Off-road riders with large, stiff boots struggle to get a toe under the standard gear lever. Rocks and ruts also strike its toe piece from the front and bend the lever or the gearbox shaft. We need a replacement left-foot gear shift lever for one family of motorcycles. It should give more boot room, and its toe piece should give way rearward when struck and come back by itself. Shifting must never make it give way. Other reaches will follow in small numbers, without new tooling for the whole lever. It lives in mud, grit and water.

**Fit.** The shift shaft has a DIN 5481 10 x 12 serration with 30 teeth, 10 mm long, ending at a shoulder 16 mm across. An M6 bolt in the shaft's end, with an 18 x 1.6 mm ISO 7093 washer, belongs to the motorcycle. The shaft turns 15 degrees each way; the gearbox stops and centres it. The engine cover lies 3 mm inboard of the shoulder up to 50 mm from the shaft axis. It slopes to 25 mm outboard of it at 90 mm and stays there.

| Target | Value |
|---|---|
| Yearly volume | 5,000 |
| Works cost | 15 euros at most |
| Mass without bolt | 110 g at most |
| Shaft axis to toe piece axis | 15 to 30 mm more than the standard 130 mm |
| Length for the boot | 20 mm at least |
| Outer end from shoulder, any position | 110 mm at most |
| Shifting force, middle of toe piece, up or down | 200 N, no lasting bend |
| Inward push on its end | 200 N, no lasting bend |
| Force on its middle at either end of the yielding travel | 200 N, still works |
| Inward retraction when fully yielded | 10 mm at least |
| Force at its end to hold it there | 5 N at most |

# The design

**Stiff to the boot, soft to the rock**

The same toe piece has to hold 200 N up or down and yield rearward to a few newtons. The boot presses at the middle of the grip, about 148 mm ahead of the shaft, so the shaft sees 200 N x 0.148 m = 29.6 N m. The grip also stands well outboard of the shaft's boss, which twists the arm.

A neck of rubber or wire rope bends as easily upward as rearward. So does a hinge whose pin runs along the arm: shifting tries to fold it. With the grip's middle 32.5 mm from the pin, the spring would have to resist 200 x 32.5 = 6,500 N mm. The 5 N limit at the grip's end, 45 mm out, allows only 225 N mm. So the pin runs up and down, parallel to the shifting force. That force then has no moment about the pin, and the spring only has to bring the tip home.

For the reach I can lengthen the arm or lean the tip forward. A longer arm with a straight tip would retract further, about 32 mm. But every new reach would then need a new arm. I put the pin 128 mm ahead of the shaft and 19.3 mm above it, and the grip axis 20 mm ahead of the pin. That gives 149 mm from shaft to grip. A different reach is then only a different tip.

The leaning tip makes the fold angle critical. At 80 degrees the front corner of the grip still stands 36.6 mm outboard of the pin, against 45 mm at rest, which is only 8.4 mm of retraction. At 85 degrees it stands at 33.2 mm and the tip has come in 11.8 mm. I choose 85. A tip for a reach beyond about 151 mm must also be taller, or it retracts less than 10 mm.

**A hinge that cannot jam**

The arm ends in a head 13.7 mm wide with two ears. The tip's two wings straddle it with 14 mm between them. Shifting presses one wing on the side of the head, and the pin takes the tilting moment. That is 200 N x 38.2 mm = 7.6 N m, or about 660 N on each ear over a span of 11.6 mm. On 2.1 mm ears and a 5.95 mm pin this averages 53 MPa.

The flat floor of the tip's pocket lies 7.5 mm from the pivot and makes both stops. At rest it bears on a chin of the head, 6 mm inboard of the pivot; fully folded it bears on a heel. Between them the nose has a radius of 7.2 mm, so the floor passes 0.3 mm clear. The flats beside the nose fall away by 2.8 degrees, so that only chin and heel touch.

A torsion spring round the pin needs no plunger or drilled bore. It has 7.25 turns of 1 mm stainless wire on a mean diameter of 10.2 mm, which gives about 0.7 N mm per degree. It is wound 63 degrees at rest, for 44 N mm in the coil, and 148 degrees when folded, for about 104 N mm. Bending stress is then 32 x 104 / π x 1.08 (curvature) = 1,140 MPa; I set 1,250 as the limit for hard-drawn wire. The coil floats, but the pin lets it reach only 5.6 + 1.6 = 7.2 mm from the pivot, short of the pocket floor at 7.5 mm. It cannot wedge there.

A rivet could squeeze the wings on the head as it is formed. I use a headed pin and a bought DIN 471 circlip, with 0.1 to 0.2 mm of float. The circlip sits in a seat 0.8 mm deep, so it lies flush with the wing to within 0.1 mm. Shifting forces pass from wing to head and do not load it.

**The arm**

The mass limit rules out steel for these shapes. The two large pieces hold about 84 g of aluminium; in steel they would weigh some 245 g. I use 6061-T6, with a yield of about 240 MPa.

The boss is closed, because the motorcycle's bolt already holds it axially. It is 12 mm high, with a recess 1.8 mm deep that sinks the washer and leaves a 10.2 mm bore. That is just longer than the serration, so the bolt clamps the boss and not the shaft's end. With all 30 teeth sharing, the flanks carry about 25 MPa.

The shank climbs 30 mm outward to pass the cover. It is a flat bar with its width upright, against the shifting force. Beside the boss, where facing leaves it 8.3 mm thick and 20.3 mm wide, shifting gives about 48 MPa in bending and 38 MPa in torsion, taken as a plain bar. The inward push is harder, since it bends the bar on its thin side. At the step 13.5 mm from the shaft axis it gives 200 x 134.5 mm = 26.9 N m, or about 120 MPa in a plain 20.1 x 8.2 mm section. The crowned faces and the blend at the boss raise this. So the bar is 9.4 mm thick ahead of that step and tapers to 8 mm; its width narrows to 13 mm towards the hinge.

**Forge one, mill the other**

Milled from solid, the arm would need a block of about 315 cm³, while the whole lever holds 31 cm³ of aluminium. At 5,000 a year, and with one arm for every reach, forging dies serve the cost target better. The dies open along the shaft axis and part along the middle of the shank. That asks for 3 degrees of draft on boss and lug, 7 on the shank, round edges, and 1 mm of stock on the boss faces. The bar flares into the lug behind the hinge, so that the 3.5 mm radius at the roots of the ears is milled from solid metal. Boss, head, slot and pivot hole are machined, the serration is broached through, and the arm is anodised black.

The tip changes with the reach, so it gets no dies. It is sawn from flat bar, milled, turned and knurled while solid, then pocketed last, so the 3.1 mm wings are not there to flex earlier. The 12.7 mm bore in the 19 mm barrel saves about 9.5 g. It is anodised orange. The pin is turned from 303 stainless, and the spring is formed from 301 wire.

**Putting it together**

The spring goes into the slot with its short leg on the arm. The tip slides on from the front, catches the long leg and winds in the preload. A tapered pilot lines up holes and coil; the pin pushes it out from above, and the circlip snaps on below. Nothing is formed or tightened.

**Check against the brief**

- Volume: forging suits 5,000 a year.
- Works cost: not costed. One forged arm for all reaches, a tip without dies and a bought circlip serve it, but dies, machining and assembly must be priced against the 15 euros before release.
- Mass: met, 92 g.
- Reach: met, 149 mm, which is 19 mm more than standard.
- Length for the boot: met, 22 mm between the lowest groove and the end chamfer.
- Outer end: met. It is 88 mm from the shoulder at rest and 96 mm at the widest point of the fold.
- Cover: met, with 3 mm under the boss and about 3.5 mm near 90 mm from the shaft. The inward push takes at most 5 x 90 / 148 = 3.0 mm of that.
- Shaft fit: to be tested on a real shaft before the broach is ordered. The countersinks leave 9.2 mm of full tooth.
- Shifting force: to be tested. The shank has ample margin, at √(48² + 3 x 38²) = 81 MPa of 240, but the tilted pin bears on the rims of its holes at an estimated 260 MPa, above yield, so they will bed in. Ears or pin must be thickened first.
- Inward push: to be tested. I estimate 225 MPa in the blend at the boss, which is little margin, and about 5 mm of spring at the toe. That is too close for an estimate, so the bar must be thicker at the boss.
- Force at the ends of travel: to be tested. A 200 N forward push puts 200 x 32.5 / 6 = 1.1 kN on the chin, and the heel sees a similar force on two narrow ears. Both will mark, and must be broader if the marks keep growing.
- Retraction: met at full fold, 11.8 mm. On the way the tip first swings 8 mm further out, which is the price of leaning it forward.
- Holding force: met, 104 / 45 = 2.3 N. Return in packed mud is to be tested, as nothing is sealed; if the tip sticks, the hinge needs seals.
- Water: to be tested. Where grit wears off the anodising round the stainless pin, the aluminium can corrode; bushes would part them.

Two more points stay open. The light preload means that hard shaking, an estimated 7 g, can lift the tip off its stop, so thicker wire must be tried. And one tooth of the serration is 12 degrees, which moves the toe piece 31 mm, so height adjustment is coarse. It also tilts the pin, so that lifting or pressing folds the tip with 200 x sin 12° x 32.5 = 1,350 N mm. Unless hinge friction is shown to hold that, other settings must be barred.

design.py (build123d, millimetres) builds the pieces and their assembly, and ends with product, the parts list, where each made piece names the folder of its shop programs. Its other words: bodies: what moves as one, the first standing still; joins: how the copies of a body hold; joints: a tree, each at 0 in the pose drawn; flexible: thin and springy; stops: copies that meet at the end of a range; springs: their two ends; order: each copy with the way it comes from, and how far; show: about six seconds of the product at work; stands: false if it is held, hung or bolted down; mounted: what a wall, door or bench holds; part_of: the larger machine; carries: the load of its use; yearly: how many are made in a year; spec: the ratings, loads, sizes and flows of such a product.

FILE: design.py
"""Motorcycle gear shift lever with a folding toe tip. Z: shift shaft, outward. Y: forward. X: pivot of the tip."""
from math import acos, atan2, cos, degrees, radians, sin, sqrt, tan

from build123d import *


# Boss
BOSS_D, BOSS_H, BOSS_RIM_R, BLEND_R = 23.6, 12, 3, 3
RECESS_D, RECESS_DEPTH, RECESS_R = 18.4, 1.8, 0.2  # seats the ISO 7093 washer, 18 x 1.6, of the motorcycle's M6 bolt
# The bore mates with a shift shaft serrated to DIN 5481 10 x 12: the hub's 10.1 A11 is reamed 10.4
SPLINE_TEETH, SPLINE_TIP_D, SPLINE_PITCH_D, SPLINE_ROOT_D, SPLINE_ANGLE = 30, 10.4, 11, 12, 60
SPLINE_PLAY = 0.04  # on the width of a gap, before anodising
STEP_Y, STEP_R = 13.5, 1  # where the faced boss ends, and the radius at the foot of that step
DOT_AT, DOT_D = (-6.2, 9), 1.2  # timing dot
EDGE_BREAK, MOUTH_D, MOUTH_ANGLE = 0.3, 12.2, 120  # both ends of the bore are countersunk past the roots of the teeth

# Shank: y, middle x, width, middle z, thickness. It is thickest at the boss, and climbs in z to clear the engine
SHANK = [
    (2, 0.4, 22.2, 8.5, 8),
    (10, -0.1, 20.4, 8.4, 9.4),
    (20, -2.9, 19.7, 8.6, 9.3),
    (30, -5.6, 18.7, 9.2, 8.9),
    (40, -6.6, 17.8, 11, 8.6),
    (50, -5.8, 17.8, 14.5, 8.4),
    (60, -3.4, 18.8, 19.1, 8.2),
    (70, 0.7, 19.3, 24.1, 8.2),
    (80, 7, 18.6, 28.8, 8.2),
    (90, 13.1, 15.7, 33, 8),
    (100, 17, 13.4, 36.1, 8),
    (110, 18.4, 13, 37.5, 9.2),
    (120, 19.3, 16.4, 38.5, 13.2),  # it flares into the lug, so that the roots of the ears are milled from solid
    (124, 19.3, 16.8, 38.6, 14),
]
CROWN, SHANK_EDGE_R, SHANK_DRAFT = 0.8, 1.8, 7

# Forging: draft, stock on milled faces, and the lug from which the head is milled
DRAFT, STOCK = 3, 1
LUG_W, LUG_L, LUG_FRONT, LUG_TOP, LUG_BOTTOM, LUG_R = 17.5, 20, 9, 9, -11.5, 2

# Hinge head; y and z are measured from the pivot
PIVOT = (19.3, 128, 43)
PIVOT_D, HEAD_W, HEAD_CHAMFER = 6, 13.7, 0.5  # the chamfer leads the head into the tip
STOP, FOLD = 7.5, 85  # from the pivot to the floor of the tip's pocket, and the angle that it turns from chin to heel
NOSE_R, RELIEF = 7.2, 2.8  # the nose clears that floor, and both flats fall away from it by this angle, so the tip can't wedge
HEEL_L, HEEL_R = 7.6, 1.5  # the heel takes the knock
NECK_Y, NECK_Z, NECK_R, NECK_L = -8.5, -0.6, 3.5, 20
CHIN_L, CHIN_R = 7, 2  # the chin is the rest stop
RUNOUT_Y, RUNOUT_R, WAIST = -11, 6, 0.25  # where the milled sides leave the neck; they dip there to clear the folded tip's arch
SLOT_W, SLOT_DEPTH, SLOT_R = 9.5, 5.6, 25  # its floor sweeps up to the neck, and leaves the coil room under the folded tip

# Toe tip; y and z are measured from the pivot
OFFSET, TIP_H = 20, 45
BARREL_D, BARREL_L, BARREL_CHAMFER = 19, 25, 1.5
BORE_D, BORE_DEPTH, DRILL_POINT = 12.7, 27, 140
BANDS, BAND_PITCH, GROOVE_W, GROOVE_DEPTH = 4, 6.3, 2, 0.8  # a groove below each band of knurl
KNURL_TEETH, KNURL_PITCH, KNURL_DEPTH = 36, 1.7, 0.6  # points round the barrel and their spacing along it: a 90 degree diamond knurl, 1.2 across the flutes
CONE_D, SHOULDER_SLOPE = 29, 18  # a 45 degree cone, then a flatter one
TIP_W, WING_R, WING_EDGE_R = 20.2, 8.5, 1
BACK_SLOPE = 45
BELLY_SLOPE, LIP_Y, LIP_R = 50, 7.5, 3  # the belly ends in a lip that carries the stop face down past the pivot
ARCH_TOP, END_PLAY = 16, 0.3
SEAT_D, SEAT_DEPTH = 12.5, 0.8  # sinks the circlip, with room to spread it
FOOT = TIP_H - BARREL_L
SHOULDER, FIRST_GROOVE = FOOT - (CONE_D - BARREL_D) / 2, FOOT + GROOVE_W / 4
POCKET_W = HEAD_W + END_PLAY

# Circlip, DIN 471 6 x 0.7
CLIP_T, CLIP_BACK, CLIP_TAPER, CLIP_LUG, CLIP_HOLE, CLIP_GAP = 0.7, 1.3, 0.3, 2.7, 1.2, 0.8

# Pin: one diameter through wings and ears. It floats between its head and the circlip, so it can't nip the hinge
PIN_HEAD_D, PIN_HEAD_H, PIN_HEAD_R = 9.5, 2.1, 0.8
PIN_GROOVE_D, PIN_GROOVE_W = 5.7, 0.8  # for the DIN 471 circlip
PIN_END, PIN_LEAD, PIN_LEAD_ANGLE = 1, 0.5, 30  # beyond the groove
PIN_PLAY, PIN_FLOAT = 0.05, 0.1
PIN_D = PIVOT_D - PIN_PLAY
PIN_TIP_D = PIN_D - 2 * PIN_LEAD * tan(radians(PIN_LEAD_ANGLE))
GRIP = TIP_W - SEAT_DEPTH + PIN_FLOAT
PIN_L = GRIP + PIN_GROOVE_W + PIN_END

WIRE, COIL_D, COIL_PITCH, COILS = 1, 10.2, 1.02, 7  # the pin keeps the coil clear of the pocket's floor, so it can't wedge
HOOK_Z, HOOK_W, HOOK_L, HOOK_R = 14.5, 6, 4, 2
LEG_SEAT = 32  # degrees up the slot's floor to the end of the short leg
COIL_SEAT = 102  # the direction in which its legs push the coil at rest, until it bears on the pin
PRELOAD = 63  # degrees by which it is wound up at rest: 48 N mm on the stop


def polar(r, angle):
    return Vector(r * cos(radians(angle)), r * sin(radians(angle)))


def drill_point(d):
    return d / 2 / tan(radians(DRILL_POINT / 2))


def leg(end, side):
    """The angle at which a leg of the spring leaves the coil, and its length, for an end at that place in the head."""
    end = end - COIL_AT
    return degrees(atan2(end.Y, end.X) + side * acos(COIL_D / 2 / end.length)), sqrt(end.length**2 - COIL_D**2 / 4)


COIL_AT = polar((COIL_D - WIRE - PIN_D) / 2, COIL_SEAT)
SHORT_END = Vector(0, SLOT_R - SLOT_DEPTH) + polar(SLOT_R - WIRE / 2, -90 - LEG_SEAT)  # on the floor of the arm's slot
LONG_END = Vector(STOP - WIRE / 2, HOOK_Z)  # on the floor of the tip's pocket
(SHORT_AT, SHORT_LEG), (LONG_AT, LONG_LEG) = leg(SHORT_END, 1), leg(LONG_END, -1)
WRAP = 360 * COILS + LONG_AT - SHORT_AT
COIL_L = COIL_PITCH * WRAP / 360


def shank_section(y, x, width, z, thickness):
    """A crowned bar with round edges, drafted both ways from the parting line."""
    flank = thickness / 2 - CROWN
    edge = width / 2 - flank * tan(radians(SHANK_DRAFT))
    with BuildSketch(Plane.XZ.shift_origin((x, 0, z)).offset(-y)) as section:
        with BuildLine():
            Line((width / 2, 0), (edge, flank))
            ThreePointArc((edge, flank), (0, thickness / 2), (-edge, flank))
            Line((-edge, flank), (-width / 2, 0))
            mirror(about=Plane.XZ)
        make_face()
        fillet([v for v in section.vertices() if abs(v.Y) > 1], SHANK_EDGE_R)
    return section.sketch


def drafted(outline, bottom, top, radius):
    """A block drafted both ways from an outline on the parting, with round rims."""
    with BuildPart() as block:
        for z in (bottom, top):
            extrude(outline, z - outline.center().Z, taper=DRAFT)
        rims = block.edges().group_by(Axis.Z)
        fillet(rims[0] + rims[-1], radius)
    return block.part


def arm_forging():
    """Boss, shank and lug as they leave the dies."""
    with BuildSketch(Plane.XY.offset(SHANK[0][3])) as boss:
        Circle(BOSS_D / 2)
    with BuildSketch(Plane.XY.offset(SHANK[-1][3])) as lug:
        with Locations((PIVOT[0], PIVOT[1] + LUG_FRONT - LUG_L / 2)):
            RectangleRounded(LUG_W, LUG_L, 2 * LUG_R)
    with BuildPart() as forging:
        loft([shank_section(*row) for row in SHANK])
        add(drafted(boss.sketch.face(), -STOCK, BOSS_H + STOCK, BOSS_RIM_R))
        fillet(forging.edges(Select.NEW).sort_by(Axis.Z)[0], BLEND_R)
        add(drafted(lug.sketch.face(), PIVOT[2] + LUG_BOTTOM, PIVOT[2] + LUG_TOP, LUG_R))
    return forging.part


def head_outline():
    """The head seen along the pivot: neck, heel, round nose and chin. Only heel and chin reach the pocket's floor."""
    heel = polar(NOSE_R, FOLD - RELIEF) + polar(HEEL_L, FOLD - RELIEF + 90)
    nose = polar(NOSE_R / cos(radians(FOLD / 2 - RELIEF)), FOLD / 2)
    chin = polar(NOSE_R, RELIEF) + polar(CHIN_L, RELIEF - 90)
    with BuildLine() as outline:
        FilletPolyline((-NECK_L, NECK_Z), (NECK_Y, NECK_Z), heel, nose, chin, chin - polar(STOP, BELLY_SLOPE),
                       radius=(NECK_R, HEEL_R, NOSE_R, CHIN_R))
    return outline.wire()


def ear_outline():
    """The head's outline without the neck."""
    return Wire(head_outline().order_edges()[2:])


def spline_outline():
    """Corners of the serration; the bore cuts the teeth back to lands."""
    pitch = 360 / SPLINE_TEETH
    middle = polar(SPLINE_PITCH_D / 2, pitch / 4) + (0, SPLINE_PLAY / 2)  # of a flank
    slope = tan(radians(SPLINE_ANGLE - pitch) / 2)
    root, crest = (Vector(r, middle.Y + (middle.X - r) * slope) for r in (SPLINE_ROOT_D / 2, SPLINE_TIP_D / 2 - 0.1))
    gap = [(crest.X, -crest.Y), (root.X, -root.Y), root, crest]
    return [tuple(Vector(corner).rotate(Axis.Z, i * pitch))[:2] for i in range(SPLINE_TEETH) for corner in gap]


def make_arm():
    r, bore, floor = RECESS_D / 2, SPLINE_TIP_D / 2, BOSS_H - RECESS_DEPTH
    mouth, sink = MOUTH_D / 2, (MOUTH_D - SPLINE_TIP_D) / 2 / tan(radians(MOUTH_ANGLE / 2))
    through_head = Plane.YZ.shift_origin((0, *PIVOT[1:])).offset(PIVOT[0])
    with BuildPart() as arm:
        add(arm_forging())
        # both faces of the boss
        split(bisect_by=Plane.XY)
        with BuildSketch(Plane.YZ):
            with Locations((STEP_Y, BOSS_H)):
                RectangleRounded(2 * BOSS_D, BOSS_H, STEP_R, align=(Align.MAX, Align.MIN))
        extrude(amount=BOSS_D, both=True, mode=Mode.SUBTRACT)
        # recess, bore, spline and timing dot
        with BuildSketch(Plane.XZ) as half:
            Polygon((0, 0), (mouth, 0), (bore, sink), (bore, floor - sink), (mouth, floor),
                    (r, floor), (r, BOSS_H - EDGE_BREAK), (r + EDGE_BREAK, BOSS_H), (0, BOSS_H), align=None)
            fillet(half.vertices().sort_by_distance((r, floor))[0], RECESS_R)
        revolve(axis=Axis.Z, mode=Mode.SUBTRACT)
        with BuildSketch():
            Polygon(*spline_outline(), align=None)
        extrude(amount=BOSS_H, mode=Mode.SUBTRACT)
        with Locations((*DOT_AT, BOSS_H - DOT_D / 4)):
            Cone(0, DOT_D / 2, DOT_D / 2, mode=Mode.SUBTRACT)
        # sides of the head
        with BuildSketch(Plane.XY.offset(PIVOT[2])):
            with Locations((PIVOT[0], PIVOT[1] + RUNOUT_Y + NECK_L / 2)):
                with GridLocations(HEAD_W + 2 * RUNOUT_R, 0, 2, 1):
                    SlotCenterToCenter(NECK_L, 2 * RUNOUT_R, rotation=90)
            with Locations((PIVOT[0], PIVOT[1] + RUNOUT_Y)), GridLocations(HEAD_W + 2 * (RUNOUT_R - WAIST), 0, 2, 1):
                Circle(RUNOUT_R)
        extrude(amount=LUG_L, both=True, mode=Mode.SUBTRACT)
        # outline of the head and pivot hole
        with BuildSketch(through_head):
            with BuildLine():
                add(head := head_outline())
                Polyline(head @ 0, (-NECK_L, LUG_L), (LUG_L, LUG_L), (LUG_L, -LUG_L), head @ 1)
            make_face()
            Circle(PIVOT_D / 2)
        extrude(amount=LUG_W, both=True, mode=Mode.SUBTRACT)
        # chamfers round both ears
        for side in (-1, 1):
            path = Wire((through_head.offset(side * HEAD_W / 2) * ear_outline()).edges())
            with BuildSketch(Plane(path @ 0, x_dir=(1, 0, 0), z_dir=path % 0)):
                Rectangle(3 * HEAD_CHAMFER, HEAD_CHAMFER * sqrt(2), rotation=side * 45)
            sweep(path=path, mode=Mode.SUBTRACT)
        # slot for the spring
        with BuildSketch(through_head):
            with Locations((STOP, SLOT_R - SLOT_DEPTH)):
                SlotCenterToCenter(2 * STOP, 2 * SLOT_R)
        extrude(amount=SLOT_W / 2, both=True, mode=Mode.SUBTRACT)
    return arm.part


def tip_outline(back_l, belly_l):
    """The tip seen along the pivot: sloping belly, lip, round wing and sloping back, drawn to these lengths."""
    lip, back = Vector(LIP_Y, -WING_R), polar(WING_R, BACK_SLOPE + 90)
    with BuildLine() as outline:
        FilletPolyline(lip + polar(belly_l, BELLY_SLOPE), lip, (0, -WING_R), radius=LIP_R)
        ThreePointArc((0, -WING_R), (-WING_R, 0), back)
        Line(back, back + polar(back_l, BACK_SLOPE))
    return outline.wire()


def knurl():
    """A rod covered with diamond points, from the lowest groove to past the end of the barrel."""
    # The wheels leave the flanks along helices; they are drawn flat
    columns, rows = 2 * KNURL_TEETH, int(2 * BARREL_L / KNURL_PITCH) + 1

    def corner(i, j):  # points and troughs alternate like the squares of a chessboard
        r = BARREL_D / 2 if (i + j) % 2 else BARREL_D / 2 - KNURL_DEPTH
        return polar(r, 360 * i / columns) + (0, OFFSET, FIRST_GROOVE + j * KNURL_PITCH / 2)

    flanks = [[corner(i, j), corner(i + side, j), corner(i, j + way)]
              for i in range(columns) for j in range(rows + 1) if (i + j) % 2
              for side in (-1, 1) for way in (-1, 1) if 0 <= j + way <= rows]
    ends = [[corner(i, j) for i in range(columns)] for j in (0, rows)]
    return Solid(Shell([Face(Wire.make_polygon(corners)) for corners in flanks + ends]))


def make_toe_tip():
    r, bore, floor = BARREL_D / 2, BORE_D / 2, TIP_H - BORE_DEPTH
    reach = OFFSET + 2 * WING_R
    rim = SHOULDER - (reach - CONE_D / 2) * tan(radians(SHOULDER_SLOPE))
    barrel, through_barrel = Axis((0, OFFSET, 0), (0, 0, 1)), Plane.XZ.offset(-OFFSET)
    with BuildPart() as tip:
        # the two cones below the barrel
        with BuildSketch(through_barrel):
            Polygon((0, -reach), (reach, -reach), (reach, rim), (CONE_D / 2, SHOULDER), (0, FOOT + r), align=None)
        revolve(axis=barrel)
        # flat sides and outline, with round edges
        with BuildPart(mode=Mode.INTERSECT) as slab:
            with BuildSketch(Plane.YZ):
                with BuildLine():
                    add(side := tip_outline(2 * WING_R, TIP_H))
                    Polyline(side @ 1, side @ 1 + (0, TIP_H), side @ 0 + (0, TIP_H), side @ 0)
                make_face()
            extrude(amount=TIP_W / 2, both=True)
            fillet(slab.edges().filter_by(Plane.YZ).filter_by(lambda edge: edge.center().Z < FOOT), WING_EDGE_R)
        # arched pocket, open to the back and below; its floor is the stop face
        with BuildSketch(Plane.XZ.offset(-STOP)):
            SlotOverall(2 * ARCH_TOP, POCKET_W, rotation=90)
        extrude(amount=reach, mode=Mode.SUBTRACT)
        # pivot hole, with a lead-in for the pin and a seat for the circlip
        with Locations(Plane.YZ.offset(TIP_W / 2)):
            CounterSinkHole(PIVOT_D / 2, PIVOT_D / 2 + EDGE_BREAK, TIP_W / 2, 90)
        with Locations(Plane.ZY.offset(TIP_W / 2)):
            CounterBoreHole(PIVOT_D / 2, SEAT_D / 2, SEAT_DEPTH, TIP_W / 2)
        # knurled barrel with its bore, chamfered end and grooves
        add(knurl())
        with BuildSketch(through_barrel):
            Polygon((0, floor - drill_point(BORE_D)), (bore, floor), (bore, TIP_H - EDGE_BREAK), (bore + EDGE_BREAK, TIP_H),
                    (r - BARREL_CHAMFER, TIP_H), (r + 1, TIP_H - BARREL_CHAMFER - 1), (r + 1, TIP_H + r), (0, TIP_H + r), align=None)
            with Locations([(r - GROOVE_DEPTH + GROOVE_W / 2, FIRST_GROOVE + i * BAND_PITCH) for i in range(BANDS)]):
                Circle(GROOVE_W / 2)
        revolve(axis=barrel, mode=Mode.SUBTRACT)
    return tip.part


def make_pivot_pin():
    """Headed pin with a circlip groove and a tapered end; the head bears at z = 0."""
    r = PIN_D / 2
    with BuildPart() as pin:
        with BuildSketch(Plane.XZ) as half:
            Polygon((0, PIN_HEAD_H), (0, -PIN_L), (PIN_TIP_D / 2, -PIN_L), (r, PIN_LEAD - PIN_L), (r, 0),
                    (PIN_HEAD_D / 2, 0), (PIN_HEAD_D / 2, PIN_HEAD_H), align=None)
            fillet(half.vertices().group_by(Axis.Y)[-1].sort_by(Axis.X)[-1], PIN_HEAD_R)
            with Locations((PIN_GROOVE_D / 2, -GRIP)):
                Rectangle(r, PIN_GROOVE_W, align=(Align.MIN, Align.MAX), mode=Mode.SUBTRACT)
        revolve(axis=Axis.Z)
    return pin.part


def make_circlip():
    """As it sits in its groove, with the lugs toward +x."""
    r, lug_w = PIN_GROOVE_D / 2, CLIP_HOLE + 1
    with BuildPart() as clip:
        with BuildSketch():
            with Locations((-CLIP_TAPER, 0)):
                Circle(r + CLIP_BACK - CLIP_TAPER)
            with GridLocations(0, lug_w + CLIP_GAP, 1, 2):
                SlotOverall(r + CLIP_LUG, lug_w, align=(Align.MIN, Align.CENTER))
            Circle(r, mode=Mode.SUBTRACT)
            Rectangle(2 * r, CLIP_GAP, align=(Align.MIN, Align.CENTER), mode=Mode.SUBTRACT)
            with Locations((r + CLIP_LUG - lug_w / 2, 0)), GridLocations(0, lug_w + CLIP_GAP, 1, 2):
                Circle(CLIP_HOLE / 2, mode=Mode.SUBTRACT)
        extrude(amount=CLIP_T)
    return clip.part


def make_return_spring():
    """Left-hand coil along z, from the long leg with its hook to the short leg. Folding the tip winds it tighter."""
    r = COIL_D / 2
    with BuildPart() as spring:
        with BuildLine() as path:
            FilletPolyline((r, LONG_LEG - HOOK_L, HOOK_W), (r, LONG_LEG, HOOK_W), (r, LONG_LEG, 0), (r, 0, 0), radius=HOOK_R)
            coil = Helix(COIL_PITCH, COIL_L, r, lefthand=True)
            Line(coil @ 1, coil @ 1 + polar(SHORT_LEG, -WRAP - 90))
        with BuildSketch(path.wire() ^ 0):
            Circle(WIRE / 2)
        sweep(path=path.wire())
    return spring.part


def on_head(x, y, z):
    return list(Vector(PIVOT) + (x, y, z))


if __name__ == "__main__":
    pivot = Location(PIVOT) * Location(Plane.YZ)
    assembly = Compound(children=[
        Location() * make_arm(),  # Arm-1
        Location(PIVOT) * make_toe_tip(),  # Toe tip-1
        pivot * Location(COIL_AT - (0, 0, COIL_L / 2), LONG_AT) * make_return_spring(),  # Return spring-1
        pivot * Location((0, 0, TIP_W / 2)) * make_pivot_pin(),  # Pivot pin-1
        pivot * Location((0, 0, TIP_W / 2 - GRIP - CLIP_T), -45) * make_circlip(),  # Circlip-1
    ])

TOE_LOAD = 200  # a boot that shifts, a knock against either stop, or a push on the end of the barrel
product = {
    "name": "Gear shift lever with folding tip",
    "yearly": 5000,
    "part_of": "motorcycle",
    "stands": False,
    "mounted": ["Arm-1"],  # on the shift shaft, with which it turns 15 degrees each way; the gearbox stops and centres it
    "pieces": {
        "Arm": {"folder": "arm", "material": "aluminium 6061-T6", "finish": "#1c1c20 anodised aluminium"},
        "Toe tip": {"folder": "toe_tip", "material": "aluminium 6061-T6", "finish": "#d8700c anodised aluminium"},
        "Return spring": {"folder": "return_spring", "material": "stainless spring steel 301", "finish": "#58585c stainless steel", "flexible": True},
        "Pivot pin": {"folder": "pivot_pin", "material": "stainless steel 303", "finish": "stainless steel"},
        "Circlip": {"bought": "circlip DIN 471 6 x 0.7, stainless", "material": "stainless spring steel 301", "finish": "stainless steel", "flexible": True},
    },
    "bodies": {"arm": ["Arm-1", "Return spring-1"], "tip": ["Toe tip-1", "Pivot pin-1", "Circlip-1"]},
    "joins": [["Circlip-1", "Pivot pin-1", "snap"]],
    "joints": [{"name": "fold", "type": "hinge", "on": "arm", "moves": "tip", "at": list(PIVOT), "axis": [1, 0, 0], "range": [0, FOLD]}],
    "stops": [{"joint": "fold", "at": angle, "between": ["Toe tip-1", "Arm-1"]} for angle in (0, FOLD)],
    "springs": [{"copy": "Return spring-1", "from": ["arm", on_head(COIL_L / 2, SHORT_END.X, SHORT_END.Y)],
                 "to": ["tip", on_head(0, LONG_END.X, LONG_END.Y)]}],
    "order": [
        {"put": ["Arm-1"]},
        {"put": ["Return spring-1"], "from": [0, 0, 1], "travel": 25},  # it goes in unwound, and the tip winds it up
        {"put": ["Toe tip-1"], "from": [0, 1, 0], "travel": 30},
        {"put": ["Pivot pin-1"], "from": [1, 0, 0], "travel": 30},  # it pushes out a tapered pilot of its own diameter, which lines up holes and coil
        {"put": ["Circlip-1"], "from": [-1, 0, 0], "travel": 5},
    ],
    "show": [
        {"move": {"fold": FOLD}, "seconds": 2.5},
        {"move": {"fold": 0}, "seconds": 1.2},
        {"move": {"fold": FOLD / 2}, "seconds": 1.4},
        {"move": {"fold": 0}, "seconds": 0.8},
    ],
    "carries": [{"on": ["Toe tip-1"], "newtons": TOE_LOAD, "way": [-1, 0, 0]}],
    "spec": {"grams": 92, "loads": [
        *({"on": "Toe tip-1", "newtons": TOE_LOAD, "way": way, "at": on_head(0, OFFSET, TIP_H - BARREL_L / 2)} for way in ([-1, 0, 0], [1, 0, 0], [0, 1, 0])),
        {"on": "Toe tip-1", "newtons": TOE_LOAD, "way": [0, 0, -1], "at": on_head(0, OFFSET, TIP_H)},
        {"joint": "fold", "newtons": TOE_LOAD}]},
}
